**Background**
A regional education authority buys robot kits for its secondary schools and technical colleges by yearly tender. Students program them, add their own arms and sensors, and enter them in contests. Light plastic chassis break under those loads. The authority wants a four-track metal robot chassis, driven and radio-controlled, that carries the students' equipment over contest courses.

**Goals**
- Carry 5 kg on a flat top with a clear area of at least 250 × 150 mm. Payloads fix with M3 screws.
- Drive at 0.25 m/s or more on a level floor with full payload.
- With full payload, climb a carpeted 15° ramp and a 30 mm step, and turn on the spot in spells of up to 10 s.
- Report the travel of each track in steps of 2 mm or finer.
- Let students replace a wheel, a drive or part of a track with ordinary hand tools.

**Constraints**
- 2,000 a year, at a middle price for teaching equipment.
- It is stored in the schools' trays, 600 × 320 × 130 mm inside.
- At most 3 kg with cells, so that a pupil can lift it out.
- Power comes from two 18650 cells (18.4 × 65 mm, rated 20 A) in series, 7.4 V, with 36 W drawn at rated load. The schools' chargers give 8.4 V at 1 A through a 5.5 × 2.1 mm plug, and the cells stay in place while they charge.
- Control is by 2.4 GHz Wi-Fi. One switch, reached without tools, cuts all drives.
- Use is indoors and dry, up to 35 °C, on hard floors and carpet.
- The maker is a general metalworking firm with machining, sheet work, finishing and assembly. Regular suppliers provide castings, forgings, mouldings, extrusions, printed parts, electronics and catalogue components.

# The design

**What the payload, the ramp and the step ask**

I allow 2.4 kg for the vehicle, so it weighs 7.4 kg loaded, or 73 N. On the 15° ramp, with rolling resistance taken as a tenth of the weight, the tracks must pull 73 × sin 15° + 7 = 26 N, or 6.5 N each. Turning on the spot is harder. With a friction of 0.8 on carpet and the ground wheels 0.12 m from the middle on average, each track needs 73 × 0.8 × 0.12 / (4 × 0.122) = 14 N, and 2 N more to roll.

**Unequal loops and a raised drive**

Each corner is a module: a side plate with a sprocket, a nose idler and a row of ground wheels. The idler's axle stands 33.5 mm above the ground wheels' axles, so a 30 mm step meets the straight, sloping run of the track.

The front loops have four ground wheels and the rear ones three. Four on each would put the last wheels 50 mm apart, while each loop is 57 mm across there, so they would collide. With three on each, the edge of a 30 mm step rises about 15 mm between the loops before the rear track picks it up. With four and three it rises about 11 mm, and the plates' lower edges are 18.6 mm above the floor.

The sprocket could be the nose wheel or a ground wheel. Both would put the vehicle's weight or the blow of a step on the motor's 4 mm shaft, and a motor at ground-wheel height would leave only 15 mm under it. I put the sprocket on the upper run, 80 mm up, which leaves 67 mm under the motors. Two motors face each other with 54 mm between their caps.

Springs would need a pivot for each wheel or pair. At 0.3 m/s I do without them and accept a hard ride.

**Choosing the drive**

36 W at 7.4 V is 4.9 A, or 1.2 A a motor. A 25 mm gearmotor of 75:1 gives 0.29 N m at that current and about 0.7 N m stalled on the cells, after the losses in the driver and leads. The sprocket has 20 teeth at 7.8 mm pitch, so its pitch radius is 24.9 mm and the pull is 11.6 N rated and 28 N stalled.

- The ramp takes 0.16 N m. Half the ratio would double the speed but give only 0.145 N m.
- The turn takes 0.40 N m, which is above the rating and allowed only in spells.
- On the level, speed falls from 740 to about 690 degrees a second. At 156 mm a turn that is 0.30 m/s.

The motor's Hall encoder gives two pulses a motor turn, so 150 a sprocket turn, or about 1 mm of track each.

**A sprocket on an overhung shaft**

The gearbox's own bush carries the track's pull. Stalled, 28 N acts 21 mm beyond the bush, and the 4 mm shaft sees 588 / 6.28 = 94 MPa in bending, besides 700 / 12.6 = 56 MPa in torsion. An outer bearing would need a bracket round the track, so I leave it out. How long the bush lasts is still open: its wear must be tested before release, and if it is too fast, that bracket is needed.

A 6061 hub joins the shaft to two toothed discs, 28 mm apart. The shaft stops on the floor of the hub's bore, which lines the discs up with the track. Two set screws hold it, one on the shaft's flat.

**Wheels that guide the track**

Each of the 18 wheels is a pair of 46 mm discs, 17 mm apart, with a flanged ball bearing in each. The gap takes the track's guide horns, so the wheels need no turned groove. At 72,000 discs a year, stamping 2 mm aluminium pays for its tool, and the bearing seat is reamed afterwards. The toothed discs are stamped too.

The last ground wheel of a rear loop has the worst load across its axle. In reverse a stalled track pulls on it from both sides, with 52 N along the vehicle and 15 N upward, and half the vehicle's weight can add 37 N upward. That makes √(52² + 52²) = 74 N. Taken at the track's middle, it bends the stainless stub axle's 4 mm journal at 74 × 16.6 / 6.24 = 197 MPa. In a turn with that weight on one wheel, 0.8 × 37 = 30 N of side friction at the floor gives (37 × 16.6 + 30 × 28.6) / 6.24 = 236 MPa, and the track's pull adds to that. At the turn's 16 N it adds 30 N along the vehicle and 9 N upward, which makes about 270 MPa. Plain 303 stainless steel yields at about 240 MPa, so the journal would bend. The axles are therefore of 17-4 PH, a stainless steel age-hardened to H1150, which yields above 700 MPa but costs more to buy and machine. That is about 2.6 times the load, but leaves out fatigue at the journal's sharp shoulder. This has to be worked out, and the corner rounded if need be, before the axle is tested.

**A track of small links**

A rubber belt would be quieter, but a damaged one must be replaced whole. I use pinned links, 78 in a front loop and 65 in a rear one. That makes 572,000 a year, so they are moulded in acetal, which runs dry on steel pins. Side cores form the pin bores. Each pin is headed from stainless wire, and its knurl grips one knuckle.

The idlers sit in slots. Their 4.7 mm of travel changes the loop by about 1.8 times as much, 8.5 mm, which is more than one link.

**Sheet for the frame**

Deck, plates and discs hold about 0.9 kg of 2 mm 5052-H32. The same thickness in steel would add 1.8 kg and break the 3 kg limit. Steel of 1 mm would weigh about half as much again and bend 2.7 times as far.

At 2,000 decks and 8,000 plates a year, laser cutting needs no tool. The plates are then folded, in two hands. Each hangs from one 48 mm tab with two M3 screws. If one plate carries half the weight, its bend sees 37 × 28 / 32 = 32 MPa. In a turn the 30 N of side friction adds 30 × 106 / 32 = 99 MPa, which makes 131 MPa against a yield of about 190 MPa. A load near the nose also twists the tab. That twist is still to be calculated, and both are to be tested. If the tab is too weak, the plate's second, free tab must be tied to the deck.

**Power under the deck**

Cells on top would reach 137 mm, over the tray's 130 mm, and take up the payload's area. Cells and driver board therefore hang under the deck on clinched posts with flush heads.

Four motors stalled on full cells draw at most 4 × 4.5 × 8.4 / 9 = 17 A, so the fuse, the switch and the protection board are rated 20 A. The switch and charging socket are at the deck's rear edge, and the rocker stands out 7.5 mm.

Motor leads end in 10 A latching plugs and encoder leads in keyed ones. The encoder leads are tied to the motor cans, and clips hold the long front leads under the deck. The antenna hangs below the board, clear of the metal deck.

**Building and mending it**

1. Press the posts into the deck and bolt on the plates, then the motors.
2. Build each sprocket on the bench, slide it to its stop and tighten the set screws between the discs.
3. Build each wheel on its axle, which lines up the two bearings before the outer disc is screwed down. One M4 screw then holds the wheel to the plate.
4. Close each track with its idler slid back, and tension it.
5. Fit board, cell holder, leads, cells and cover.

For repair, a pin is punched out and the track opened. The wheel or sprocket behind it then comes off with hex keys and a spanner.

**Check against the brief**

- Payload 5 kg: with half the load borne at each track's outer edge, the deck sees 24.5 × 144 / 67 = 53 MPa on a 100 mm strip, against a yield of about 190 MPa, and holds by calculation. The axles stay below yield, with 270 MPa in a turn against 700, but their fatigue is open. They and the side plates' single tabs are to be tested, in turns and with the load near the nose.
- Clear top: met, 290 × 169 mm between the screw heads, with M3 holes and slots. The board and the cell holder cover some of these from below.
- Speed: 0.30 m/s calculated, to be tested.
- Ramp: torque met, 0.16 of 0.29 N m. The grip of acetal on carpet is to be tested.
- Step: the geometry clears 30 mm. The climb is to be tested.
- Turn on the spot: 0.40 N m, within stall but above the rating. At about 1.7 A a motor it also exceeds what the resettable fuses hold, so their trip time on a warm board must be found, and larger ones chosen if it is under 10 s. The 10 s spell is to be tested.
- Travel steps: about 1 mm from the encoders, still to be reported by the program.
- Repair: hand tools are enough. How well a knuckle grips a refitted pin is to be tested.
- Tray: met, 543 × 288 × 115 mm.
- Mass: about 2.4 kg estimated, to be weighed.
- Supply and charging: met at 36 W. The cells charge in place, but a diode in that line keeps them a little short of full.
- Wi-Fi: provided, range to be tested.
- Switch: met, it cuts all four drives. Keeping the loaded vehicle from running back down the ramp with the power off is missed.
- 35 °C: the resettable motor fuses hold about 1.25 A on a 50 °C board, close to the 1.2 A rating. To be tested, and if they trip at that load, fuses of a higher rating must go in.
- Price: not costed.

The weak spots are the overhung shafts, the 4 mm axle journals, the single tab that holds each plate, the unsealed gearboxes and the lack of a brake. With the switch off, the loaded vehicle can run back down the ramp at a pupil. A relay on the board must short the motors whenever the power is off, and its coil must be fed so that the rolling motors cannot hold it in. With a free speed of 0.32 m/s and 19 N from the slope against 28 N a track at stall, that leaves a creep of about 0.32 × 19 / (4 × 28) = 0.05 m/s, at the cost of some room and current. The controller's program ramps a reversal so that a motor stays under the 4.2 A of a start, and stops a motor that stalls for 1 s or averages over 1.2 A for 20 s. It is still to be written.

**A free-rolling vehicle**

The model that follows lacks the relay, and this holds up its release. Three things have to be worked out: a contact for each motor that bears up to 4.2 A, a feed for the coil apart from the rail into which the rolling motors pass current, and room on the board.

design.py (build123d, millimetres) builds the pieces and their assembly, and ends with product, the parts list, where each made piece names the folder of its shop programs. Its other words: bodies: what moves as one, the first standing still; joins: how the copies of a body hold; joints: a tree, each at 0 in the pose drawn; flexible: thin and springy; loops: pins that close a linkage; couples: gears, screws, belts and cables; rolls: how it runs on the floor; cables: drawn only; order: each copy with the way it comes from, and how far; show: about six seconds of the product at work; along: threaded on before the wire is fixed; carries: the load of its use; yearly: how many are made in a year; spec: the ratings, loads, sizes and flows of such a product; drives: what moves each axis; tools: tool points with their payload; unit: two parts of one bought reducer or screw; tolerances: datums, sizes and fits that matter, by piece. Part 1 of 2:

FILE: design.py
"""Four-track aluminium robot chassis. The long tracks lead (-x); left is -y."""
import cmath
import functools
import math
from fractions import Fraction

from build123d import *


SHEET = 2
M3_CLEAR, M4_CLOSE = 3.4, 4.3
M2_CORE, M3_CORE, M4_CORE = 1.6, 2.5, 3.3
LEAD_IN = 0.3
UP, DOWN = (Align.CENTER, Align.CENTER, Align.MIN), (Align.CENTER, Align.CENTER, Align.MAX)
FLIP = Rot(180, 0, 0)
FRONT, REAR, LEFT, RIGHT = -1, 1, -1, 1
MODULES = [(FRONT, LEFT), (FRONT, RIGHT), (REAR, LEFT), (REAR, RIGHT)]

# Deck
DECK_L, DECK_W, DECK_TOP, DECK_CLIP = 290, 190, 112, 8
DECK_UNDER = DECK_TOP - SHEET
BOLT_X, BOLT_Y = (68, 97), 87.5
CABLE_HOLE_D, CABLE_HOLE_X = 14, 86
SLOT_W = 4
END_SLOT_X, END_SLOT_L = 136, 108
CORNER_HOLE = (136, 88)
CORNER_SLOT, CORNER_SLOT_L = (126, 76), 29
REAR_SLOT_Y, REAR_SLOT_L = 51, 39
ROW_Y = (76, 64.5, 53)
FRONT_HOLES = [(-BOLT_X[0], 34), (-102, 13), (-123, 34)]
MIDDLE_HOLES = [(0, 15.5), (0, 54)]
HOLDER_HOLE = (-BOLT_X[0], 13)
POST_X, POST_Y = (BOLT_X[0], 106), 16.5
CLINCH_HOLE = 4.2  # for self-clinching M3 nuts and posts

# Track link: x along the track, y from its inner edge, z toward the tread
PITCH, TRACK_W = 7.8, 44
KNUCKLE_R, KNUCKLE_GAP = 1.6, 0.2
KNUCKLE_SPLITS = (7, 14.5, 20, 27.5, 35.5, 40.5)
GROUSER_H, GROUSER_TOP = 4, 1.8
WEB_T, WEB_GAP, WEB_Y = 1.2, 0.25, (3.2, 42.5)
RIB_W, RIB_H, RIB_SLANT = 0.9, 2.5, 1.3
WINDOW_W, BRIDGE_W, BRIDGE_T, BRIDGE_DRAFT = 3.4, 1.2, 0.9, 3
BRIDGE_FOOT = BRIDGE_W + 2 * GROUSER_H * math.tan(math.radians(BRIDGE_DRAFT))  # draft
HORN_H, HORN_BASE, HORN_TIP, HORN_PLAY = 4.5, (3.8, 2), (1.8, 1.2), 0.4
PIN_D, PIN_L, POINT_D, POINT_L, KNURL_D, KNURL_L, PIN_HEAD_D, PIN_RIM = 1.2, 43, 0.7, 1, 1.44, 3, 1.8, 0.1
BORE_D, GRIP_D, MOUTH_D, EYE_D = 1.25, 1.35, PIN_HEAD_D + 2 * PIN_RIM, 1.4
GRIP_BAND = (-0.05, 0.04)  # under and over; the largest bore still grips the smallest knurl
BORE_X, EYE_X = (BORE_D - PIN_D) / 2, PITCH - (EYE_D - PIN_D) / 2  # the pins bear on the far sides, so a taut track keeps its pitch
PIN_NECK = PIN_L - PIN_RIM - (PIN_HEAD_D - KNURL_D) / 2
PIN_PROFILE = [(0, 0), (POINT_D / 2, 0), (PIN_D / 2, POINT_L), (PIN_D / 2, PIN_NECK - KNURL_L - LEAD_IN), (KNURL_D / 2, PIN_NECK - KNURL_L),
               (KNURL_D / 2, PIN_NECK), (PIN_HEAD_D / 2, PIN_L - PIN_RIM), (PIN_HEAD_D / 2, PIN_L), (0, PIN_L)]
LONG_LINKS, SHORT_LINKS = 78, 65
LINK_FLEX = (-30, 55)  # outward and inward, until two links meet

# Wheels and sprockets
WHEEL_D, WHEEL_GAP, WHEEL_BOLT_R = 46, 17, 8.5
WINDOW_R, WINDOW_ANGLE, WINDOW_FILLET = (11, 18.5), 70, 1
MARK_D, MARK_R = 2.5, 16.5
TEETH, SPROCKET_D, SPROCKET_GAP, SPROCKET_BOLT_R = 20, 55, 28, 10.5
PITCH_R = PITCH / 2 / math.sin(math.pi / TEETH)
SEAT_R, SEAT_PLAY, FLANK_ANGLE, TIP_LAND = 2.5, 0.05, 10, 1.2
SPACER_AF, SPACER_THREAD, KEYHOLE_PLAY = 5, 7, 0.2
HUB_D, HUB_AF, HUB_NOSE, HUB_THREAD = 12, 10, 3.5, 15.5
PILOT_HOLE = 4.1  # centres the outer toothed disc on the hub's M4 screw
SET_SCREW_ANGLES = (180, 60)  # between the spacers, the first on the shaft's flat
BEARING_BORE, BEARING_D, BEARING_W, BEARING_FLANGE = 4, 8, 3, (9.2, 0.6)  # MF84ZZ
INNER_RING_D, SEAT_D, SEAT_CHAMFER = 5, BEARING_D - 0.01, 0.3
AXLE_D, AXLE_NECK_L, AXLE_EDGE, JOURNAL_D, END_PLAY = 7, 0.6, 0.15, BEARING_BORE - 0.01, 0.3
FOOT_AF, FOOT_L = 8, 2  # the axle's foot bridges a slot and takes a spanner
AXLE_M4_DEPTH, AXLE_M2_DEPTH, TAP_RUNOUT = 7.2, 5, 1.2
TIP_WASHER, SLOT_WASHER = (2.2, 5, 0.3), (4.3, 9, 0.8)  # ISO 7089 M2 and M4: bore, outside, thickness

# Running gear, from the middle of the vehicle and from the floor
AXLE_Z = GROUSER_H + KNUCKLE_R + WHEEL_D / 2
FIRST_WHEEL_X, WHEEL_PITCH = 191.5, 55.5
WHEEL_X = [FIRST_WHEEL_X - k * WHEEL_PITCH for k in range(4)]
NOSE = (242.5, AXLE_Z + 33.5)
DRIVE = (161, AXLE_Z + 51.5)
TAIL_SET, NOSE_SET = 1.3, 0.8  # where the front tail wheels and the rear idlers are clamped in their slots

# Across the vehicle, from its middle plane
PLATE_OUT = DECK_W / 2
PLATE_IN = PLATE_OUT - SHEET
TRACK_IN = PLATE_OUT + 5
TOOTH_INSET = 0.5
SPROCKET_IN = TRACK_IN + TOOTH_INSET
SPROCKET_OUT = SPROCKET_IN + SHEET + SPROCKET_GAP
WHEEL_IN = SPROCKET_IN + (SPROCKET_GAP - WHEEL_GAP) / 2
WHEEL_OUT = WHEEL_IN + SHEET + WHEEL_GAP
HUB_IN = SPROCKET_IN - HUB_NOSE
HUB_L = SPROCKET_OUT - HUB_IN
HUB_FLAT_L = HUB_NOSE + SHEET + 0.2
SET_SCREW_Z = HUB_FLAT_L + 2.3
WHEEL_MIDDLE = WHEEL_IN + SHEET + WHEEL_GAP / 2
WINDOW_Y = SPROCKET_OUT + SHEET / 2 - TRACK_IN
AXLE_SHOULDER = WHEEL_IN - BEARING_FLANGE[1] - PLATE_OUT
AXLE_L = WHEEL_OUT + SHEET + BEARING_FLANGE[1] + END_PLAY - PLATE_OUT

# Side plate
BEND_R, FLANGE_W, TAB_L, RELIEF_R = 2, 15, 48, 3
BEND_Z = DECK_UNDER - SHEET - BEND_R
PLATE_X, PLATE_BOTTOM = (61, 201), AXLE_Z - 10
TAB_X, SPARE_HOLE_X = (PLATE_X[0], PLATE_X[1] - TAB_L), (161, 190)
NOSE_R, NOSE_ROOT_Z, NOSE_FILLET = 8, AXLE_Z + 53.5, 10
TAIL_X, TAIL_TOP_Z, TAIL_ROOT_Z, TAIL_R, TAIL_FILLET = 13, AXLE_Z + 10.5, AXLE_Z + 28, 8, 15
TAIL_SLOT_L = 9.5
NOSE_SLOT_L = 9  # under the washer; its travel takes up more than one link of track
VENT_X, VENT_Z, VENT_SIZE, VENT_PITCH, VENT_TILT, VENT_R = (205.5, 157.5, 104.5), AXLE_Z + 24, (3, 15), 8, 13, 0.8
GRID, GRID_PITCH, GRID_D = (114, AXLE_Z + 57.5), 8, 3

# 25GA-370 gearmotor: z from its face, the shaft outward
GEARBOX_D, GEARBOX_L, BOSS_D, BOSS_H, FACE_SCREWS, FACE_THREAD = 25, 21, 7, 2.5, 17, 4.5
SHAFT_D, SHAFT_AF, SHAFT_L = 4, 3.5, 14.5
HUB_BORE_L = PLATE_IN + SHAFT_L - HUB_IN  # the shaft's end stops on the floor of the hub's bore
SLEEVE_SCREW_D, SLEEVE_SCREW_Z = 2.6, 3 - GEARBOX_L
CAN_D, CAN_L = 24.4, 31
CAN_END = -GEARBOX_L - CAN_L
CAP_D, CAP_L, CAP_LAP, CAP_WALL = 26.5, 16, 2, 1.05
RATIO = 75
ROTOR_D, ROTOR_L, SPINDLE_D, PINION_D, CAN_WALL = 15, 20, 2, 4.2, 0.8
ENCODER_D, ENCODER_T, MAGNET_D, MAGNET_T = 23, 1.2, 12, 3
ENCODER_FACE = CAN_END - ENCODER_T
SOCKET_R = 7.5
TIE_DEPTH, TIE_W, TIE_T, TIE_ANGLE = 29, 2.5, 0.9, 45

# Plugs and sockets: JST PH with four ways for an encoder, JST VH with two for a motor
SOCKET, SOCKET_FLOOR, PLUG, WAY_PITCH = (10, 4.6, 6), 1.5, (8.6, 3.2, 6.5), 2
POWER_SOCKET, POWER_FLOOR, POWER_PLUG, POWER_PITCH, POWER_PIN = (7.9, 8.5, 10.9), 3.2, (7.9, 5.5, 13.3), 3.96, 1.14
POWER_LEAD_D, SENSOR_LEAD_D, CELL_LEAD_D, COAX_D = 1.6, 0.9, 2.6, 1.13
SENSOR_COLOURS, POWER_COLOURS = ("yellow", "orange", "green", "white"), ("black", "red")
MOTOR_PADS = SOCKET[0] + 2  # between the motor's two leads, which leave beside the encoder's socket
CLIP_SIZE, CLIP_WALL, CLIP_GAP = (8, 16), 1.2, POWER_LEAD_D  # relief for the long front leads, under the deck
SENSOR_CLIP_X, POWER_CLIP = 15, (-82, -49)

# Driver board, hung under the deck with its rear edge at the deck's; places are from its middle, seen from below
BOARD, BOARD_R, POST_L = (104, 84, 1.6), 3, 8
BOARD_X, BOARD_Z = (DECK_L - BOARD[0]) / 2, DECK_TOP - POST_L
BOARD_HOLES = [(x - BOARD_X, y) for x in POST_X for y in (-POST_Y, POST_Y)]
BOARD_SOCKETS = [(-47.5, -side * 16) if end == FRONT else (8, -side * 33) for end, side in MODULES]
POWER_SOCKETS = [(-46 if end == FRONT else 36.5, -side * 30) for end, side in MODULES]
TERMINAL_AT, TERMINAL, TERMINAL_PITCH, WIRE_Z = (4, -2.5), (11.2, 10.2, 18), 5.08, 5.5
SWITCH, BEZEL, ROCKER = (14, 19, 13), (1.5, 21), (6, 15, 9)
SWITCH_AT = ((BOARD[0] - SWITCH[0]) / 2, 0)
JACK, JACK_Z = (14.4, 9, 11), 6.5
JACK_AT = ((BOARD[0] - JACK[0]) / 2, -19)
RADIO_AT, RADIO_COAX, ANTENNA_AT, ANTENNA_COAX = (-7, 29), (5.7, 6.5), (-10, -34), (0, 8)
SMA_D, SMA_PITCH, SMA_BASE, SMA_H, SMA_THREAD = 6.35, 25.4 / 36, 2, 9.5, 5  # RP-SMA, 1/4-36 UNS
ANTENNA_D, ANTENNA_L = 9, 30
FUSE_AT, FUSE_PINS, SWITCH_PINS_AT, SWITCH_PINS, SMA_LEGS = (20, 1.7), (9.92, 3.4), (SWITCH_AT[0] - 3, SWITCH_AT[1]), 9, 5.08
JACK_PIN, JACK_LEGS = (BOARD[0] / 2 - 13.7, JACK_AT[1]), [(0, 0), (6, 0), (3, 4.7)]
LEG_HOLE, SWITCH_HOLE = 1.7, 2.2

# Cell holder, hung under the deck
HOLDER, HOLDER_FLOOR, CELL_D, CELL_L, CELL_PITCH = (42, 77, 15.7), 3, 18.4, 65, 20
HOLDER_NUT_L, HOLDER_NUT_PLAY = 4, 0.2  # short clinch posts, their heads flush with the deck's top
CELL_Z, CELL_PLAY = HOLDER_FLOOR + CELL_D / 2, 0.4
COVER_WALL, COVER_SCREWS, COVER_THREAD = 1.5, (HOLDER[1] + CELL_L) / 2, 10
COVER_TOP = HOLDER_FLOOR + CELL_D + CELL_PLAY + COVER_WALL


# ---------------------------------------------------------------- made pieces

def both_sides(points):
    return [(x, s * y) for x, y in points for s in (-1, 1)]


def deck_outline():
    with BuildSketch() as deck:
        Rectangle(DECK_L, DECK_W)
        chamfer(deck.vertices(), DECK_CLIP)
        with GridLocations(CABLE_HOLE_X, 0, 3, 1):
            Circle(CABLE_HOLE_D / 2, mode=Mode.SUBTRACT)
        with GridLocations(2 * END_SLOT_X, 0, 2, 1):
            SlotOverall(END_SLOT_L, SLOT_W, rotation=90, mode=Mode.SUBTRACT)
        with Locations(both_sides([(x, REAR_SLOT_Y) for x in BOLT_X])):
            SlotOverall(REAR_SLOT_L, SLOT_W, rotation=90, mode=Mode.SUBTRACT)
        for end, side in MODULES:
            with Locations((end * CORNER_SLOT[0], side * CORNER_SLOT[1])):
                SlotOverall(CORNER_SLOT_L, SLOT_W, rotation=-45 * end * side, mode=Mode.SUBTRACT)
        both_ends = [CORNER_HOLE, *[(x, y) for x in BOLT_X for y in (BOLT_Y, ROW_Y[0])]]
        front_rows = [(-x, y) for x in BOLT_X for y in ROW_Y[1:]]
        with Locations(both_sides([(end * x, y) for x, y in both_ends for end in (-1, 1)] + front_rows + FRONT_HOLES + MIDDLE_HOLES)):
            Circle(M3_CLEAR / 2, mode=Mode.SUBTRACT)
        with Locations(both_sides([HOLDER_HOLE, *[(x, POST_Y) for x in POST_X]])):
            Circle(CLINCH_HOLE / 2, mode=Mode.SUBTRACT)
    return deck.sketch


def make_deck():
    with BuildPart() as deck:
        extrude(deck_outline(), SHEET)
    return deck.part


def tangent_point(point, centre, radius, turn):
    """Where a line from a point touches a circle; turn picks the side."""
    reach = math.dist(point, centre)
    angle = math.atan2(point[1] - centre[1], point[0] - centre[0]) + turn * math.acos(radius / reach)
    return centre[0] + radius * math.cos(angle), centre[1] + radius * math.sin(angle)


def plate_web():
    """The flat of a side plate below its bend, nose toward +x."""
    inner, outer = PLATE_X
    chin, brow, tail_root = (outer, PLATE_BOTTOM), (outer, NOSE_ROOT_Z), (inner, TAIL_ROOT_Z)
    tail = [(TAIL_X, TAIL_TOP_Z), (TAIL_X, PLATE_BOTTOM)]
    under, over = tangent_point(chin, NOSE, NOSE_R, 1), tangent_point(brow, NOSE, NOSE_R, -1)
    with BuildSketch() as web:
        with BuildLine():
            Polyline(over, brow, (outer, BEND_Z), (inner, BEND_Z), tail_root, *tail, chin, under)
            ThreePointArc(under, (NOSE[0] + NOSE_R, NOSE[1]), over)
        make_face()
        for corners, radius in (([chin, brow], NOSE_FILLET), ([tail_root], TAIL_FILLET), (tail, TAIL_R)):
            fillet([web.vertices().sort_by_distance((*c, 0))[0] for c in corners], radius)
        with Locations(((inner + outer) / 2, BEND_Z)):  # the notch ends in round reliefs, where the plate's load enters its tab
            SlotOverall(outer - inner - 2 * TAB_L, 2 * RELIEF_R, mode=Mode.SUBTRACT)
        with Locations([(x, AXLE_Z) for x in WHEEL_X[:3]]):
            Circle(M4_CLOSE / 2, mode=Mode.SUBTRACT)
        with Locations(NOSE):
            SlotOverall(NOSE_SLOT_L, M4_CLOSE, mode=Mode.SUBTRACT)
        with Locations((WHEEL_X[3], AXLE_Z)):
            SlotOverall(TAIL_SLOT_L, M4_CLOSE, mode=Mode.SUBTRACT)
        with Locations(DRIVE):  # the face of a 25GA gearmotor
            Circle(BOSS_D / 2 + 0.15, mode=Mode.SUBTRACT)
            with GridLocations(FACE_SCREWS, 0, 2, 1):
                Circle(M3_CLEAR / 2, mode=Mode.SUBTRACT)
        with Locations([(x, VENT_Z) for x in VENT_X]), GridLocations(VENT_PITCH, 0, 3, 1):
            RectangleRounded(*VENT_SIZE, VENT_R, rotation=-VENT_TILT, mode=Mode.SUBTRACT)
        with Locations(GRID), GridLocations(GRID_PITCH, GRID_PITCH, 6, 2):
            Circle(GRID_D / 2, mode=Mode.SUBTRACT)
    return web.sketch


def plate_blank(tab, hand):
    """A side plate before bending, with tabs of that length."""
    with BuildSketch() as blank:
        add(plate_web())
        with Locations([(x, BEND_Z) for x in TAB_X]):
            Rectangle(TAB_L, tab, align=Align.MIN)
        if hand < 0:
            mirror(about=Plane.YZ, mode=Mode.REPLACE)
    return blank.sketch


def side_plate(hand):
    """Inner face on z = 0; the two tabs bend toward -z."""
    with BuildPart() as plate:
        extrude(plate_web(), SHEET, dir=(0, 0, 1))
        for start in TAB_X:
            with BuildSketch(Plane.YZ.offset(start)):
                with Locations((BEND_Z, -BEND_R)):
                    Circle(BEND_R + SHEET)
                    Circle(BEND_R, mode=Mode.SUBTRACT)
                    Rectangle(FLANGE_W, FLANGE_W, align=Align.MIN, mode=Mode.INTERSECT)
                with Locations((DECK_UNDER, -BEND_R)):
                    Rectangle(SHEET, FLANGE_W - SHEET - BEND_R, align=Align.MAX)
            extrude(amount=TAB_L)
        with Locations([Location((x, DECK_UNDER, BOLT_Y - PLATE_IN), (-90, 0, 0)) for x in BOLT_X + SPARE_HOLE_X]):
            Hole(M3_CLEAR / 2, SHEET)
        if hand < 0:
            mirror(about=Plane.YZ, mode=Mode.REPLACE)
    return plate.part


def make_side_plate_a():
    return side_plate(1)


def make_side_plate_b():
    return side_plate(-1)


def polar(radius, degrees):
    return radius * math.cos(math.radians(degrees)), radius * math.sin(math.radians(degrees))


def disc_openings(bolt_r):
    """Three windows, three screw holes and the hole that lines up a pair of discs."""
    with BuildSketch() as window:
        Circle(WINDOW_R[1])
        Circle(WINDOW_R[0], mode=Mode.SUBTRACT)
        Polygon((0, 0), polar(WHEEL_D, 60 - WINDOW_ANGLE / 2), polar(WHEEL_D, 60 + WINDOW_ANGLE / 2), align=None, mode=Mode.INTERSECT)
        fillet(window.vertices(), WINDOW_FILLET)
    with BuildSketch() as openings:
        with PolarLocations(0, 3):
            add(window.sketch)
        with PolarLocations(bolt_r, 3):
            Circle(M3_CLEAR / 2)
        with Locations((MARK_R, 0)):
            Circle(MARK_D / 2)
    return openings.sketch


def make_wheel_disc():
    with BuildPart() as disc:
        with BuildSketch():
            Circle(WHEEL_D / 2)
            add(disc_openings(WHEEL_BOLT_R), mode=Mode.SUBTRACT)
        extrude(amount=SHEET)
        with Locations((0, 0, SHEET)):  # reamed press seat of an MF84ZZ
            CounterSinkHole(SEAT_D / 2, SEAT_D / 2 + SEAT_CHAMFER, counter_sink_angle=90)
    return disc.part


def toothed_face():
    """Each gap is a round seat for a knuckle. Its flanks start steep, so that the pull doesn't lift the track, and curve away to the tips."""
    seat = PITCH_R - KNUCKLE_R - SEAT_PLAY + SEAT_R
    heel = Vector(seat, 0) + Vector(polar(SEAT_R, 90 + FLANK_ANGLE))
    tip = Vector(polar(SPROCKET_D / 2, 180 / TEETH - math.degrees(TIP_LAND / SPROCKET_D)))
    with BuildSketch() as gap:
        with BuildLine():
            TangentArc(heel, tip, tangent=polar(1, FLANK_ANGLE))
            Line(tip, (SPROCKET_D / 2 + SEAT_R, 0))
            mirror(about=Plane.XZ)
            ThreePointArc(heel, (seat - SEAT_R, 0), (heel.X, -heel.Y))
        make_face()
    with BuildSketch() as face:
        Circle(SPROCKET_D / 2)
        with PolarLocations(0, TEETH):
            add(gap.sketch, mode=Mode.SUBTRACT)
        add(disc_openings(SPROCKET_BOLT_R), mode=Mode.SUBTRACT)
    return face.sketch


def make_inner_toothed_disc():
    with BuildSketch() as keyhole:
        Circle((HUB_D + KEYHOLE_PLAY) / 2)
        Rectangle(HUB_AF + KEYHOLE_PLAY, 2 * HUB_D, mode=Mode.INTERSECT)
    with BuildPart() as disc:
        extrude(toothed_face(), SHEET)
        extrude(keyhole.sketch, SHEET, mode=Mode.SUBTRACT)
    return disc.part


def make_outer_toothed_disc():
    with BuildPart() as disc:
        extrude(toothed_face(), SHEET)
        Hole(PILOT_HOLE / 2)
    return disc.part


def make_hub():
    with BuildPart() as hub:
        Cylinder(HUB_D / 2, HUB_L, align=UP)
        chamfer(hub.edges().filter_by(GeomType.CIRCLE), LEAD_IN)
        with Locations((HUB_AF / 2 + HUB_D / 2, 0), (-HUB_AF / 2 - HUB_D / 2, 0)):
            Box(HUB_D, HUB_D, HUB_FLAT_L, align=UP, mode=Mode.SUBTRACT)
        with Locations(FLIP):  # bored H7 for the motor's 4 mm shaft, with a flat floor
            CounterSinkHole(SHAFT_D / 2, SHAFT_D / 2 + LEAD_IN, HUB_BORE_L, 90)
        with Locations((0, 0, HUB_L)):
            CounterSinkHole(4 / 2, 4 / 2 + LEAD_IN, HUB_THREAD, 90)
            Hole(M4_CORE / 2, HUB_THREAD + TAP_RUNOUT)
        with Locations([Pos(0, 0, SET_SCREW_Z) * Rot(0, 0, a) * Pos(HUB_D / 2, 0) * Rot(0, 90, 0) for a in SET_SCREW_ANGLES]):
            Hole(3 / 2, HUB_D / 2)
    return hub.part


def make_axle():
    """Its foot stands on z = 0; the neck touches the inner ring only."""
    r, neck, journal = AXLE_D / 2, INNER_RING_D / 2, JOURNAL_D / 2
    body = AXLE_SHOULDER - AXLE_NECK_L
    with BuildPart() as axle:
        with BuildSketch(Plane.XZ):
            Polygon((0, 0), (r, 0), (r, body - LEAD_IN), (r - LEAD_IN, body), (neck, body), (neck, AXLE_SHOULDER),
                    (journal, AXLE_SHOULDER), (journal, AXLE_L - AXLE_EDGE), (journal - AXLE_EDGE, AXLE_L), (0, AXLE_L), align=None)
        revolve(axis=Axis.Z)
        with BuildSketch():
            RegularPolygon(FOOT_AF / 2, 6, major_radius=False)
        extrude(amount=FOOT_L)
        with Locations(FLIP):
            Hole(4 / 2, AXLE_M4_DEPTH)
            Hole(M4_CORE / 2, AXLE_M4_DEPTH + TAP_RUNOUT)
        with Locations((0, 0, AXLE_L)):
            Hole(2 / 2, AXLE_M2_DEPTH)
            Hole(M2_CORE / 2, AXLE_M2_DEPTH + TAP_RUNOUT)
    return axle.part


def knuckle_spans():
    """Across the link, from its inner edge: even spans lie on its first pin, odd ones on its second."""
    starts = [0, *[y + KNUCKLE_GAP / 2 for y in KNUCKLE_SPLITS]]
    ends = [*[y - KNUCKLE_GAP / 2 for y in KNUCKLE_SPLITS], TRACK_W]
    return list(zip(starts, ends))


def make_track_link():
    clear = KNUCKLE_R + WEB_GAP
    with BuildPart() as link:
        with BuildSketch():  # web, notched for the neighbours' knuckles
            with Locations((0, WEB_Y[0])):
                Rectangle(PITCH, WEB_Y[1] - WEB_Y[0], align=Align.MIN)
            for k, (y0, y1) in enumerate(knuckle_spans()):
                with Locations((0 if k % 2 else PITCH, (y0 + y1) / 2)):
                    Rectangle(2 * clear, y1 - y0 + 2 * KNUCKLE_GAP, mode=Mode.SUBTRACT)
        extrude(amount=-WEB_T)
        for k, (y0, y1) in enumerate(knuckle_spans()):  # knuckles, round below and a grouser above
            with BuildSketch(Plane.XZ.offset(-y1)):
                with Locations((k % 2 * PITCH, 0)):
                    Circle(KNUCKLE_R)
                    Rectangle(PITCH, PITCH, align=(Align.CENTER, Align.MAX), mode=Mode.INTERSECT)
                    Polygon((-KNUCKLE_R, 0), (KNUCKLE_R, 0), (KNUCKLE_R - 0.1, GROUSER_H / 2), (GROUSER_TOP / 2, GROUSER_H),
                            (-GROUSER_TOP / 2, GROUSER_H), (0.1 - KNUCKLE_R, GROUSER_H / 2), align=None)
            extrude(amount=y1 - y0)
        with BuildSketch():  # slanted ribs from knuckle to knuckle
            for k, y in enumerate(KNUCKLE_SPLITS):
                slant = math.degrees(math.atan2(RIB_SLANT, PITCH / 2 - KNUCKLE_R))
                with Locations((PITCH / 2, y)):
                    Rectangle(PITCH - 1, RIB_W, rotation=-slant if k % 2 else slant)
        extrude(amount=RIB_H)
        with BuildSketch(Plane.XZ.offset(-KNUCKLE_SPLITS[4])):  # bridge over the tooth window; the mould shuts along its leaning sides
            with Locations((PITCH / 2, 0)):
                Trapezoid(BRIDGE_FOOT, GROUSER_H, 90 - BRIDGE_DRAFT, align=(Align.CENTER, Align.MIN))
        extrude(amount=KNUCKLE_SPLITS[4] - KNUCKLE_SPLITS[3])
        with BuildSketch(Plane.XZ.offset(-WINDOW_Y)):
            with Locations((0, -KNUCKLE_R)):
                Rectangle(PITCH, KNUCKLE_R, align=Align.MIN)
            Circle(KNUCKLE_R, mode=Mode.SUBTRACT)
            with Locations((KNUCKLE_R, 0)):
                Rectangle(PITCH - KNUCKLE_R, GROUSER_H - BRIDGE_T, align=Align.MIN)
        extrude(amount=WINDOW_W / 2, both=True, mode=Mode.SUBTRACT)
        middle = WHEEL_MIDDLE - TRACK_IN
        for side in (-1, 1):  # horns that run between the wheel discs
            for z, size in ((-WEB_T, HORN_BASE), (-WEB_T - HORN_H, HORN_TIP)):
                with BuildSketch(Plane.XY.offset(z)):
                    with Locations((PITCH / 2, middle + side * (WHEEL_GAP / 2 - HORN_PLAY - HORN_BASE[1] / 2))):
                        Rectangle(*size)
            loft()
        for x, d in ((BORE_X, BORE_D), (EYE_X, EYE_D)):  # its own pin slides through the bores; the next link's pin turns in the eyes
            with Locations(Location((x, 0, 0), (90, 0, 0))):
                Hole(d / 2)
        with Locations(Location((0, TRACK_W, 0), (-90, 0, 0))):  # the outer knuckle grips the knurl; its mouth leads the pin in and stops its head
            CounterSinkHole(GRIP_D / 2, MOUTH_D / 2, TRACK_W - KNUCKLE_SPLITS[-1], 90)
    return link.part


def make_driver_board():
    with BuildPart() as board:
        with BuildSketch():
            RectangleRounded(*BOARD[:2], BOARD_R)
            with Locations(BOARD_HOLES):
                Circle(3.2 / 2, mode=Mode.SUBTRACT)
            for places, pitches, counts in ((POWER_SOCKETS, (0, POWER_PITCH), (1, 2)), ([FUSE_AT], FUSE_PINS, (2, 2)),
                                            ([ANTENNA_AT], (SMA_LEGS, SMA_LEGS), (2, 2))):  # plated holes for the heavy legs
                with Locations(places), GridLocations(*pitches, *counts):
                    Circle(LEG_HOLE / 2, mode=Mode.SUBTRACT)
            with Locations(ANTENNA_AT, *[Vector(JACK_PIN) + Vector(leg) for leg in JACK_LEGS]):
                Circle(LEG_HOLE / 2 - 0.1, mode=Mode.SUBTRACT)
            with Locations(SWITCH_PINS_AT), GridLocations(0, SWITCH_PINS, 1, 2):
                Circle(SWITCH_HOLE / 2, mode=Mode.SUBTRACT)
        extrude(amount=BOARD[2])
    return board.part


def make_track_pin():
    with BuildPart() as pin:
        with BuildSketch(Plane.XZ):
            Polygon(*PIN_PROFILE, align=None)
        revolve(axis=Axis.Z)
    return pin.part


# ---------------------------------------------------------------- bought pieces

CAP_HEADS = {2: (3.8, 1.5), 3: (5.5, 2.5), 4: (7, 3)}  # ISO 4762: head and key


def key_socket(top, key, depth):
    with BuildPart() as socket:
        with BuildSketch(Plane.XY.offset(top)):
            RegularPolygon(key / 2, 6, major_radius=False)
        extrude(amount=-depth)
    return socket.part


def make_cap_screw(d, length):
    head, key = CAP_HEADS[d]
    with BuildPart() as screw:
        Cylinder(head / 2, d, align=UP)
        chamfer(screw.edges().sort_by(Axis.Z)[-1], d / 10)
        Cylinder(d / 2, length, align=DOWN)
        chamfer(screw.edges().sort_by(Axis.Z)[0], d / 8)
        add(key_socket(d, key, 0.55 * d), mode=Mode.SUBTRACT)
    return screw.part


def make_button_screw(length):
    with BuildPart() as screw:
        Cylinder(2.85, 0.4, align=UP)
        with Locations((0, 0, 0.4)):
            Cone(2.85, 1.4, 1.25, align=UP)
        Cylinder(1.5, length, align=DOWN)
        add(key_socket(1.65, 2, 1), mode=Mode.SUBTRACT)
    return screw.part


def make_set_screw():
    with BuildPart() as screw:
        Cylinder(1.5, 4, align=DOWN)
        chamfer(screw.edges().sort_by(Axis.Z)[0], 0.35)
        add(key_socket(0, 1.5, 1.5), mode=Mode.SUBTRACT)
    return screw.part


def make_lock_nut():
    with BuildPart() as nut:
        with BuildSketch():
            RegularPolygon(5.5 / 2, 6, major_radius=False)
        extrude(amount=2.4)
        Cylinder(2.6, 4, align=UP)
        chamfer(nut.edges().sort_by(Axis.Z)[-1], 0.4)
        Hole(3 / 2)
    return nut.part


def make_washer(bore, outside, thickness):
    with BuildPart() as washer:
        Cylinder(outside / 2, thickness, align=UP)
        Hole(bore / 2)
    return washer.part


def spacer(length):
    with BuildPart() as post:
        with BuildSketch():
            RegularPolygon(SPACER_AF / 2, 6, major_radius=False)
        extrude(amount=length)
        Hole(M3_CORE / 2)
        with Locations((0, 0, length), FLIP):
            CounterSinkHole(3 / 2, 3 / 2 + 0.15, SPACER_THREAD, 90)
    return post.part


def make_wheel_spacer():
    return spacer(WHEEL_GAP)


def make_sprocket_spacer():
    return spacer(SPROCKET_GAP)


def make_outer_ring():
    """The flange's underside lies on z = 0."""
    with BuildPart() as ring:
        Cylinder(BEARING_FLANGE[0] / 2, BEARING_FLANGE[1], align=UP)
        Cylinder(BEARING_D / 2, BEARING_W - BEARING_FLANGE[1], align=DOWN)
        Hole(INNER_RING_D / 2 + 0.05)
        with Locations((0, 0, BEARING_FLANGE[1])):
            Hole(BEARING_D / 2 - 0.5, 0.25)
    return ring.part


def make_inner_ring():
    with BuildPart() as ring:
        with Locations((0, 0, BEARING_FLANGE[1])):
            Cylinder(INNER_RING_D / 2, BEARING_W, align=DOWN)
        Hole(BEARING_BORE / 2)
    return ring.part


def make_gearbox():
    with BuildPart() as box:
        Cylinder(GEARBOX_D / 2, GEARBOX_L, align=DOWN)
        chamfer(box.edges().filter_by(GeomType.CIRCLE), 0.4)
        with GridLocations(FACE_SCREWS, 0, 2, 1):
            Hole(3 / 2, FACE_THREAD)
        Cylinder(BOSS_D / 2, BOSS_H, align=UP)
        Hole(SHAFT_D / 2 + 0.02)  # sintered bush
        with Locations(Pos(0, 0, -GEARBOX_L) * FLIP):
            Hole(PINION_D / 2 + 0.5, 5)
        with Locations([Location((0, s * GEARBOX_D / 2, SLEEVE_SCREW_Z), (-90 * s, 0, 0)) for s in (-1, 1)]):  # sunk heads of the sleeve's screws
            Hole(SLEEVE_SCREW_D / 2, 0.3)
            Box(0.5, SLEEVE_SCREW_D - 0.6, 0.8, align=DOWN, mode=Mode.SUBTRACT)
    return box.part


def make_output_shaft():
    with BuildPart() as shaft:
        with Locations((0, 0, SHAFT_L)):
            Cylinder(SHAFT_D / 2, SHAFT_L + GEARBOX_L - 5, align=DOWN)
            chamfer(shaft.edges().sort_by(Axis.Z)[-1], LEAD_IN)
        with Locations((-SHAFT_AF, 0, SHAFT_L)):
            Box(SHAFT_D, SHAFT_D, 10, align=DOWN, mode=Mode.SUBTRACT)
    return shaft.part


def make_motor_can():
    """Steel can with its two magnets and its brush plate."""
    with BuildPart() as can:
        with Locations((0, 0, -GEARBOX_L)):
            Cylinder(CAN_D / 2, CAN_L, align=DOWN)
        chamfer(can.edges().sort_by(Axis.Z)[-1], 0.6)
        with BuildSketch(Plane.XY.offset(-GEARBOX_L - 2)):
            Circle(ROTOR_D / 2 + 0.5)
            Rectangle(CAN_D, ROTOR_D / 2)
            Circle(CAN_D / 2 - CAN_WALL, mode=Mode.INTERSECT)
        extrude(amount=4 - CAN_L, mode=Mode.SUBTRACT)
        Hole(SPINDLE_D / 2 + 0.02, -CAN_END)
    return can.part


def make_armature():
    """Spindle with its pinion, three wound poles and commutator."""
    with BuildPart() as rotor:
        with Locations((0, 0, 4.5 - GEARBOX_L)):
            Cylinder(PINION_D / 2, 4, align=DOWN)
            Cylinder(SPINDLE_D / 2, CAN_L + 13, align=DOWN)
        with BuildSketch(Plane.XY.offset(-GEARBOX_L - 3)):
            Circle(ROTOR_D / 2)
            with PolarLocations(ROTOR_D / 2, 3):
                Rectangle(4, 1.5, mode=Mode.SUBTRACT)
        extrude(amount=-ROTOR_L)
        with Locations((0, 0, -GEARBOX_L - 3 - ROTOR_L)):
            Cylinder(2.5, 5, align=DOWN)
    return rotor.part


def make_encoder_magnet():
    with BuildPart() as magnet:
        with Locations((0, 0, ENCODER_FACE - 3)):
            Cylinder(MAGNET_D / 2, MAGNET_T, align=DOWN)
            Hole(SPINDLE_D / 2)
    return magnet.part


def make_encoder_board():
    """Round board with two Hall sensors a quarter turn apart."""
    with BuildPart() as board:
        with Locations((0, 0, CAN_END)):
            Cylinder(ENCODER_D / 2, ENCODER_T, align=DOWN)
            Hole(SPINDLE_D)
        with BuildSketch(Plane.XY.offset(ENCODER_FACE)):
            with PolarLocations(MAGNET_D / 2 + 1.5, 2, 135, 180):
                Rectangle(1.5, 4)
        extrude(amount=-3 - MAGNET_T)
    return board.part


def make_encoder_cap():
    with BuildPart() as cap:
        with Locations((0, 0, CAN_END + CAP_LAP)):
            Cylinder(CAP_D / 2, CAP_L, align=DOWN)
            fillet(cap.edges().sort_by(Axis.Z)[0], 1)
            with PolarLocations(CAN_D / 2, 2, 90):  # latches
                Box(CAP_WALL, 2.5, 2.5, align=(Align.MIN, Align.CENTER, Align.MIN))
            Cylinder(CAN_D / 2, 2 * (CAP_L - CAP_WALL), mode=Mode.SUBTRACT)
        with Locations((CAP_D / 2, 0, CAN_END + CAP_LAP)):  # notch for the socket and the motor's leads
            Box(CAP_D / 2, MOTOR_PADS + POWER_LEAD_D + 0.8, CAP_LAP + ENCODER_T + SOCKET[1] + 0.2, align=DOWN, mode=Mode.SUBTRACT)
    return cap.part


def plug_section(play):
    """The rib on one side is the key."""
    with BuildSketch() as section:
        Rectangle(PLUG[0] + play, PLUG[1] + play)
        with Locations((0, PLUG[1] / 2)):
            Rectangle(4 + play, SOCKET[1] - PLUG[1] + play)
    return section.sketch


def make_socket():
    with BuildPart() as socket:
        Box(*SOCKET, align=UP)
        extrude(Plane.XY.offset(SOCKET_FLOOR) * plug_section(-0.04), SOCKET[2], mode=Mode.SUBTRACT)
    return socket.part


def make_plug():
    with BuildPart() as plug:
        extrude(plug_section(0), PLUG[2])
    return plug.part


def make_power_socket():
    """Two square posts on a base, and the wall that keys and latches the plug."""
    with BuildPart() as socket:
        Box(*POWER_SOCKET[:2], POWER_FLOOR, align=UP)
        with GridLocations(POWER_PITCH, 0, 2, 1):
            Box(POWER_PIN, POWER_PIN, POWER_SOCKET[2], align=UP)
        with Locations((0, POWER_SOCKET[1] / 2)):
            Box(POWER_SOCKET[0] - 2, 1.3, POWER_SOCKET[2] - 1.5, align=(Align.CENTER, Align.MAX, Align.MIN))
    return socket.part


def make_power_plug():
    with BuildPart() as plug:
        Box(*POWER_PLUG, align=UP)
        with GridLocations(POWER_PITCH, 0, 2, 1):
            Box(POWER_PIN - 0.04, POWER_PIN - 0.04, POWER_SOCKET[2] - POWER_FLOOR + 0.5, align=UP, mode=Mode.SUBTRACT)
        with Locations((0, POWER_PLUG[1] / 2, POWER_SOCKET[2] - POWER_FLOOR - 1)):  # latch
            Box(POWER_PITCH, 2.5, 4, align=(Align.CENTER, Align.MIN, Align.MIN))
    return plug.part


def make_cable_tie():
    """Round the can and the four sensor leads, which lie on +x."""
    with BuildSketch() as bundle:
        Circle(CAN_D / 2)
        Polygon(polar(CAN_D / 2, -38), (CAN_D / 2 + 1.6, -2.6), (CAN_D / 2 + 1.6, 2.6), polar(CAN_D / 2, 38), align=None)
    with BuildPart() as tie:
        with BuildSketch():
            offset(bundle.sketch, TIE_T)
            with Locations((CAN_D / 2 + 1.6, 0)):
                Rectangle(3.5, 4.5, align=(Align.MIN, Align.CENTER))
            add(bundle.sketch, mode=Mode.SUBTRACT)
        extrude(amount=TIE_W / 2, both=True)
    return tie.part


def make_cable_clip():
    """A sticky base and a jaw, open on one side, for leads in a row."""
    with BuildPart() as clip:
        Box(*CLIP_SIZE, 2 * CLIP_WALL + CLIP_GAP, align=UP)
        with Locations((0, CLIP_WALL, CLIP_WALL)):
            Box(*CLIP_SIZE, CLIP_GAP, align=UP, mode=Mode.SUBTRACT)
        with Locations((0, CLIP_SIZE[1] / 2 - CLIP_WALL, CLIP_WALL + CLIP_GAP)):  # lip
            Box(CLIP_SIZE[0], CLIP_WALL, CLIP_GAP - 0.4, align=DOWN)
    return clip.part


def make_clinch_post(length):
    """Its flush head lies on z = 0, and its screw draws that head into the sheet."""
    with BuildPart() as post:
        Cylinder(CLINCH_HOLE / 2, length, align=UP)
        Hole(3 / 2)
    return post.part


def make_terminal():
    with BuildPart() as terminal:
        Box(*TERMINAL, align=UP)
        with Locations((0, 0, TERMINAL[2])), GridLocations(0, TERMINAL_PITCH, 1, 2):
            Hole(1.8, 1.5)
        with Locations([Location((-TERMINAL[0] / 2, s * TERMINAL_PITCH / 2, WIRE_Z), (0, -90, 0)) for s in (-1, 1)]):
            Hole(CELL_LEAD_D / 2 + 0.3, TERMINAL[0] / 2)
    return terminal.part


def make_switch():
    """It lies on the board; bezel and rocker face +x."""
    face, half = SWITCH[0] / 2 + BEZEL[0], ROCKER[1] / 2
    with BuildPart() as switch:
        Box(*SWITCH, align=UP)
        with Locations((face, 0)):
            Box(*BEZEL, SWITCH[2], align=(Align.MAX, Align.CENTER, Align.MIN))
        with BuildSketch(Plane.XY.offset(SWITCH[2] / 2)):
            Polygon((face, -half), (face + 1, -half), (face + ROCKER[0] / 3, 0), (face + ROCKER[0], half), (face, half), align=None)
        extrude(amount=ROCKER[2] / 2, both=True)
    return switch.part


def make_charge_socket():
    """For a 5.5 x 2.1 plug, from +x."""
    with BuildPart() as jack:
        Box(*JACK, align=UP)
        with Locations(Location((JACK[0] / 2, 0, JACK_Z), (0, 90, 0))):
            Hole(6.3 / 2, 9.5)
            with Locations((0, 0, -1)):
                Cylinder(2 / 2, 9, align=DOWN)
    return jack.part


def make_antenna_socket():
    with BuildPart() as socket:
        Box(SMA_D + 0.65, SMA_D + 0.65, SMA_BASE, align=UP)
        Cylinder(SMA_D / 2, SMA_H, align=UP)
    return socket.part


def make_antenna():
    """Its nut seats on the socket's end at z = 0."""
    with BuildPart() as antenna:
        Cone(ANTENNA_D / 2, ANTENNA_D / 2 - 1, ANTENNA_L - SMA_THREAD, align=UP)
        fillet(antenna.edges().sort_by(Axis.Z)[-1], 2)
        Cylinder(ANTENNA_D / 2, SMA_THREAD, align=DOWN)
        Cylinder(SMA_D / 2, SMA_THREAD, align=DOWN, mode=Mode.SUBTRACT)
    return antenna.part


def make_cell_holder():
    with BuildPart() as holder:
        Box(*HOLDER, align=UP)
        with Locations((0, 0, CELL_Z + CELL_PLAY / 2)):
            with GridLocations(CELL_PITCH, 0, 2, 1):  # beds for two 18650 cells
                Cylinder((CELL_D + CELL_PLAY) / 2, CELL_L, rotation=(90, 0, 0), mode=Mode.SUBTRACT)
            with GridLocations(0, 42, 1, 2):  # leaves lips in the middle only
                Box(HOLDER[0], CELL_L - 42, CELL_D, align=UP, mode=Mode.SUBTRACT)
        with GridLocations(0, 2 * HOLDER_HOLE[1], 1, 2):
            with Locations((0, 0, HOLDER[2])):
                CounterBoreHole(M3_CLEAR / 2, 3.2, HOLDER[2] - HOLDER_FLOOR)
            Cylinder(CLINCH_HOLE / 2 + HOLDER_NUT_PLAY, HOLDER_NUT_L - SHEET + HOLDER_NUT_PLAY, align=UP, mode=Mode.SUBTRACT)
        with Locations((0, 0, HOLDER[2])), GridLocations(0, COVER_SCREWS, 1, 2):
            Hole(3 / 2, COVER_THREAD)
    return holder.part


def make_holder_cover():
    """It shuts the cells in."""
    with BuildPart() as cover:
        with Locations((0, 0, HOLDER[2])):
            Box(*HOLDER[:2], COVER_TOP - HOLDER[2], align=UP)
            Box(HOLDER[0] - 2 * COVER_WALL, CELL_L + CELL_PLAY, COVER_TOP - COVER_WALL - HOLDER[2], align=UP, mode=Mode.SUBTRACT)
        with GridLocations(0, COVER_SCREWS, 1, 2):
            Hole(M3_CLEAR / 2, COVER_TOP)
    return cover.part


def make_cell():
    with BuildPart() as cell:
        Cylinder(CELL_D / 2, CELL_L - 1.2, align=UP)
        chamfer(cell.edges().filter_by(GeomType.CIRCLE), 0.4)
        Cylinder(3.3, CELL_L, align=UP)
    return cell.part


# ---------------------------------------------------------------- the track's path

def wheel_places(end):
    """Nose idler first. The rear plates leave their tail slot empty, and tension their tracks at the nose."""
    ground = WHEEL_X[:3] + ([WHEEL_X[3] + TAIL_SET] if end == FRONT else [])
    return [(NOSE[0] + NOSE_SET * (end == REAR), NOSE[1]), *[(x, AXLE_Z) for x in ground]]


def pin_line(end, start, sag):
    """The line of the pins, from an angle on top of the sprocket, over the nose and round the last wheel."""
    wheels = wheel_places(end)
    circles = [(DRIVE, PITCH_R), *[(c, WHEEL_D / 2 + KNUCKLE_R) for c in (wheels[0], wheels[1], wheels[-1])]]
    normals = [math.degrees(math.atan2(b[1] - a[1], b[0] - a[0]) + math.acos((r - s) / math.dist(a, b)))
               for (a, r), (b, s) in zip(circles, circles[1:] + circles[:1])]

    def arc(k, first, last):
        centre, r = circles[k]
        return [complex(*centre) + complex(*polar(r, first - (first - last) % 360 * i / 120)) for i in range(121)]

    line = arc(0, start, normals[0]) + [p for k in (1, 2, 3) for p in arc(k, normals[k - 1], normals[k])]
    crest, tail = arc(0, normals[3], start), line[-1]
    return line + [tail + (crest[0] - tail) * i / 40 - 1j * sag * math.sin(math.pi * i / 40) ** 2 for i in range(1, 40)] + crest


def step_off(line, count):
    """Points one pitch apart along a closed line."""
    pins = [line[0]]
    for a, b in zip(line * 2, (line * 2)[1:]):
        while len(pins) <= count and abs(b - pins[-1]) >= PITCH:
            way = (b - a) / abs(b - a)
            last = (pins[-1] - a) / way
            pins.append(a + way * (last.real + math.sqrt(PITCH ** 2 - last.imag ** 2)))
    return pins


@functools.cache
def closed_loop(end, lag):
    """The pins with the sprocket turned back by a part of a tooth; the upper run sags until the loop closes."""
    count, low, high = LONG_LINKS if end == FRONT else SHORT_LINKS, 0, 10
    for _ in range(24):
        sag = (low + high) / 2
        pins = step_off(pin_line(end, 90 + lag * 360 / TEETH, sag), count)
        low, high = (sag, high) if pins[-1].real > pins[0].real else (low, sag)
    return pins[:-1]


def link_ends(end, side, pitches=0):
    """Both pins of each link, as x + iz, once the vehicle has driven forward by so many pitches."""
    whole = math.ceil(-end * pitches)
    loop = closed_loop(end, whole + end * pitches)
    pins = [complex(end * p.real, p.imag) for p in loop[whole:] + loop[:whole]][::end * side]
    return list(zip(pins, pins[1:] + pins[:1]))


def link_plane(side, first, second):
    along = Vector((second - first).real, 0, (second - first).imag)
    return Plane((first.real, side * TRACK_IN, first.imag), x_dir=along, z_dir=along.cross(Vector(0, side, 0)))


def turn_between(link, other):
    return math.degrees(cmath.phase((other[1] - other[0]) / (link[1] - link[0])))

# ---------------------------------------------------------------- layout

def at(end, side, place, across, turn=0):
    """A frame on one track module: z points out from the vehicle's side."""
    return Plane((end * place[0], side * across, place[1]), x_dir=(-side, 0, 0), z_dir=(0, side, 0)).location * Rot(0, 0, turn)


def three(frame, radius, z, way=Location()):
    return [frame * Rot(0, 0, a) * Pos(radius, 0, z) * way for a in (0, 120, 240)]


WHEELS = [(end, side, k) for end, side in MODULES for k in range(len(wheel_places(end)))]
WHEEL_TURNS, SPROCKET_TURN = (295, 255, 100, 340, 350), 90 - 2 * 360 / TEETH
WHEEL_FRAMES = [at(end, side, wheel_places(end)[k], 0, WHEEL_TURNS[k]) for end, side, k in WHEELS]
AXLE_FRAMES = [at(end, side, wheel_places(end)[k], 0) for end, side, k in WHEELS]
SLOTTED = [w for w, (end, side, k) in enumerate(WHEELS) if k in (0, len(WHEEL_X))]
DISC_SEATS = [Pos(0, 0, WHEEL_IN + SHEET) * FLIP, Pos(0, 0, WHEEL_OUT)]
SPROCKET_FRAMES = [at(end, side, DRIVE, 0, SPROCKET_TURN) for end, side in MODULES]
MOTOR_FRAMES = [at(end, side, DRIVE, PLATE_IN) for end, side in MODULES]
TIES = [at(end, side, DRIVE, PLATE_IN - TIE_DEPTH, -90 - end * side * TIE_ANGLE) for end, side in MODULES]
LINKS = [[link_plane(side, *pins) for pins in link_ends(end, side)] for end, side in MODULES]
PIN_SEAT = Pos(0, TRACK_W - PIN_L) * Rot(-90, 0, 0)
BOLTS = [(end * x, side * BOLT_Y) for end, side in MODULES for x in BOLT_X]
POSTS = both_sides([(x, POST_Y) for x in POST_X])
BOARD_FRAME = Pos(BOARD_X, 0, BOARD_Z) * FLIP
BOARD_FACE = BOARD_FRAME * Pos(0, 0, BOARD[2])
HOLDER_FRAME = Pos(HOLDER_HOLE[0], 0, DECK_UNDER) * FLIP
MOTOR_SOCKETS = [f * Plane((SOCKET_R, 0, ENCODER_FACE - SOCKET[1] / 2), x_dir=(0, -1, 0), z_dir=(1, 0, 0)).location for f in MOTOR_FRAMES]
DRIVER_SOCKETS, BRIDGE_SOCKETS = [[BOARD_FACE * Pos(x, y) * Rot(0, 0, 90) for x, y in places] for places in (BOARD_SOCKETS, POWER_SOCKETS)]
CLIPS = [*[(SENSOR_CLIP_X, f.position.Y) for f in DRIVER_SOCKETS[:2]], POWER_CLIP]

if __name__ == "__main__":
    plate_a, plate_b, disc, link, pin = make_side_plate_a(), make_side_plate_b(), make_wheel_disc(), make_track_link(), make_track_pin()
    inner_disc, outer_disc, hub, axle = make_inner_toothed_disc(), make_outer_toothed_disc(), make_hub(), make_axle()
    short_spacer, long_spacer, outer_ring, inner_ring = make_wheel_spacer(), make_sprocket_spacer(), make_outer_ring(), make_inner_ring()
    m3x8, m3x10, m4x8, m4x16, m2x4 = [make_cap_screw(*size) for size in ((3, 8), (3, 10), (4, 8), (4, 16), (2, 4))]
    button_4, button_5, button_6, button_16, set_screw, nut = *map(make_button_screw, (4, 5, 6, 16)), make_set_screw(), make_lock_nut()
    gearbox, shaft, can, armature = make_gearbox(), make_output_shaft(), make_motor_can(), make_armature()
    magnet, encoder, cap, socket, plug = make_encoder_magnet(), make_encoder_board(), make_encoder_cap(), make_socket(), make_plug()
    tie, clip, post, clinch_nut, cell = make_cable_tie(), make_cable_clip(), make_clinch_post(POST_L), make_clinch_post(HOLDER_NUT_L), make_cell()
    tip_washer, slot_washer, power_socket, power_plug = make_washer(*TIP_WASHER), make_washer(*SLOT_WASHER), make_power_socket(), make_power_plug()
    assembly = Compound(children=[
        Pos(0, 0, DECK_UNDER) * make_deck(),  # Deck-1
        *[at(end, side, (0, 0), PLATE_IN) * plate_a for end, side in MODULES if end != side],  # Side plate A
        *[at(end, side, (0, 0), PLATE_IN) * plate_b for end, side in MODULES if end == side],  # Side plate B
        *[Pos(x, y, DECK_TOP) * m3x10 for x, y in BOLTS],  # Deck screw
        *[Pos(x, y, DECK_UNDER - SHEET) * FLIP * nut for x, y in BOLTS],  # Deck nut
        *[f * gearbox for f in MOTOR_FRAMES],  # Gearbox
        *[f * can for f in MOTOR_FRAMES],  # Motor can
        *[f * armature for f in MOTOR_FRAMES],  # Armature
        *[f * magnet for f in MOTOR_FRAMES],  # Encoder magnet
        *[f * encoder for f in MOTOR_FRAMES],  # Encoder board
        *[f * cap for f in MOTOR_FRAMES],  # Encoder cap
        *[f * socket for f in MOTOR_SOCKETS],  # Motor socket
        *[f * Pos(0, 0, PLATE_IN) * shaft for f in SPROCKET_FRAMES],  # Output shaft
        *[f * Pos(s * FACE_SCREWS / 2, 0, SHEET) * button_5 for f in MOTOR_FRAMES for s in (-1, 1)],  # Motor screw
        *[f * Pos(0, 0, HUB_IN) * hub for f in SPROCKET_FRAMES],  # Hub
        *[f * Rot(0, 0, a) * Pos(r + 4, 0, HUB_IN + SET_SCREW_Z) * Rot(0, 90, 0) * set_screw
          for f in SPROCKET_FRAMES for a, r in zip(SET_SCREW_ANGLES, (SHAFT_AF - SHAFT_D / 2, SHAFT_D / 2))],  # Set screw
        *[f * Pos(0, 0, SPROCKET_IN) * inner_disc for f in SPROCKET_FRAMES],  # Inner toothed disc
        *[f * Pos(0, 0, SPROCKET_OUT) * outer_disc for f in SPROCKET_FRAMES],  # Outer toothed disc
        *[p * long_spacer for f in SPROCKET_FRAMES for p in three(f, SPROCKET_BOLT_R, SPROCKET_IN + SHEET)],  # Sprocket spacer
        *[p * m3x8 for f in SPROCKET_FRAMES
          for p in three(f, SPROCKET_BOLT_R, SPROCKET_IN, FLIP) + three(f, SPROCKET_BOLT_R, SPROCKET_OUT + SHEET)],  # Sprocket screw
        *[f * Pos(0, 0, SPROCKET_OUT + SHEET) * m4x16 for f in SPROCKET_FRAMES],  # Hub screw
        *[f * Pos(0, 0, PLATE_OUT) * axle for f in AXLE_FRAMES],  # Axle
        *[AXLE_FRAMES[w] * Pos(0, 0, PLATE_IN) * FLIP * slot_washer for w in SLOTTED],  # Slot washer
        *[f * Pos(0, 0, PLATE_IN - SLOT_WASHER[2] * (w in SLOTTED)) * FLIP * m4x8 for w, f in enumerate(AXLE_FRAMES)],  # Axle screw
        *[f * Pos(0, 0, PLATE_OUT + AXLE_L) * tip_washer for f in AXLE_FRAMES],  # Retaining washer
        *[f * Pos(0, 0, PLATE_OUT + AXLE_L + TIP_WASHER[2]) * m2x4 for f in AXLE_FRAMES],  # Retaining screw
        *[f * seat * Pos(0, 0, SHEET) * inner_ring for f in AXLE_FRAMES for seat in DISC_SEATS],  # Bearing inner ring
        *[f * seat * Pos(0, 0, SHEET) * outer_ring for f in WHEEL_FRAMES for seat in DISC_SEATS],  # Bearing outer ring
        *[f * seat * disc for f in WHEEL_FRAMES for seat in DISC_SEATS],  # Wheel disc
        *[p * short_spacer for f in WHEEL_FRAMES for p in three(f, WHEEL_BOLT_R, WHEEL_IN + SHEET)],  # Wheel spacer
        *[p * m3x8 for f in WHEEL_FRAMES
          for p in three(f, WHEEL_BOLT_R, WHEEL_IN, FLIP) + three(f, WHEEL_BOLT_R, WHEEL_OUT + SHEET)],  # Wheel screw
        *[p.location * link for loop in LINKS for p in loop],  # Track link
        *[p.location * PIN_SEAT * pin for loop in LINKS for p in loop],  # Track pin
        *[Pos(x, y, DECK_TOP) * FLIP * post for x, y in POSTS],  # Board post
        BOARD_FRAME * make_driver_board(),  # Driver board-1
        *[Pos(x, y, BOARD_Z - BOARD[2]) * FLIP * button_6 for x, y in POSTS],  # Board screw
        *[f * socket for f in DRIVER_SOCKETS],  # Board socket
        *[f * power_socket for f in BRIDGE_SOCKETS],  # Power socket
        BOARD_FACE * Pos(TERMINAL_AT) * make_terminal(),  # Battery terminal-1
        BOARD_FACE * Pos(SWITCH_AT) * make_switch(),  # Power switch-1
        BOARD_FACE * Pos(JACK_AT) * make_charge_socket(),  # Charge socket-1
        BOARD_FACE * Pos(ANTENNA_AT) * make_antenna_socket(),  # Antenna socket-1
        BOARD_FACE * Pos(*ANTENNA_AT, SMA_H) * make_antenna(),  # Antenna-1
        *[f * Pos(0, 0, SOCKET_FLOOR) * plug for f in MOTOR_SOCKETS + DRIVER_SOCKETS],  # Lead plug
        *[f * Pos(0, 0, POWER_FLOOR) * power_plug for f in BRIDGE_SOCKETS],  # Power plug
        *[f * tie for f in TIES],  # Cable tie
        *[Pos(x, y, DECK_UNDER) * FLIP * clip for x, y in CLIPS],  # Cable clip
        *[HOLDER_FRAME * Pos(0, s * HOLDER_HOLE[1], -SHEET) * clinch_nut for s in (-1, 1)],  # Holder nut
        HOLDER_FRAME * make_cell_holder(),  # Cell holder-1
        *[HOLDER_FRAME * Pos(0, s * HOLDER_HOLE[1], HOLDER_FLOOR) * button_4 for s in (-1, 1)],  # Holder screw
        *[HOLDER_FRAME * Pos(s * CELL_PITCH / 2, s * CELL_L / 2, CELL_Z) * Rot(90 * s, 0, 0) * cell for s in (-1, 1)],  # Cell
        HOLDER_FRAME * make_holder_cover(),  # Holder cover-1
        *[HOLDER_FRAME * Pos(0, s * COVER_SCREWS / 2, COVER_TOP) * button_16 for s in (-1, 1)],  # Cover screw
    ])


# ---------------------------------------------------------------- names and bodies

def share(name, owner=0, each=1):
    """The copies of a piece that belong to the owner-th wheel or module."""
    return [f"{name}-{owner * each + k + 1}" for k in range(each)]


def shares(owner, counts):
    return [copy for name, each in counts.items() for copy in share(name, owner, each)]


EACH = range(len(MODULES))
NAMES = [f"{'front' if end == FRONT else 'rear'} {'left' if side == LEFT else 'right'}" for end, side in MODULES]
WHEEL_NAMES = [f"{NAMES[MODULES.index((end, side))]} {f'wheel {k}' if k else 'idler'}" for end, side, k in WHEELS]
LINK_NUMBERS = [range(sum(map(len, LINKS[:m])) + 1, sum(map(len, LINKS[:m + 1])) + 1) for m in EACH]
ROTOR_PARTS = {"Armature": 1, "Encoder magnet": 1}
MOTOR_PARTS = {"Gearbox": 1, "Output shaft": 1, "Motor can": 1, "Encoder board": 1, "Encoder cap": 1, "Motor socket": 1, **ROTOR_PARTS}
SPROCKET_PARTS = {"Output shaft": 1, "Hub": 1, "Set screw": 2, "Inner toothed disc": 1, "Outer toothed disc": 1,
                  "Sprocket spacer": 3, "Sprocket screw": 6, "Hub screw": 1}
WHEEL_PARTS = {"Wheel disc": 2, "Bearing outer ring": 2, "Wheel spacer": 3, "Wheel screw": 6}
BOARD_PARTS = shares(0, {"Board socket": 4, "Power socket": 4, "Battery terminal": 1, "Power switch": 1, "Charge socket": 1, "Antenna socket": 1})


# ---------------------------------------------------------------- joints and show

AXIS = [0, -1, 0]  # a positive turn drives forward
STROKE, STEPS_A_PITCH, STROKE_SECONDS = 6, 4, 3
ROLLING = [w for w, (end, side, k) in enumerate(WHEELS) if (end, k) == (FRONT, 2)]


def hinge(name, on, moves, point, **more):
    return {"name": name, "type": "hinge", "on": on, "moves": moves, "at": list(point), "axis": AXIS, **more}


@functools.cache
def leading_link(end, side):
    x, z = wheel_places(end)[-1]
    rides = [all(abs(p - complex(end * x, z)) < WHEEL_D / 2 + KNUCKLE_R + 0.01 for p in before + after)
             for before, after in zip(link_ends(end, side), link_ends(end, side, STROKE))]
    return rides.index(True)
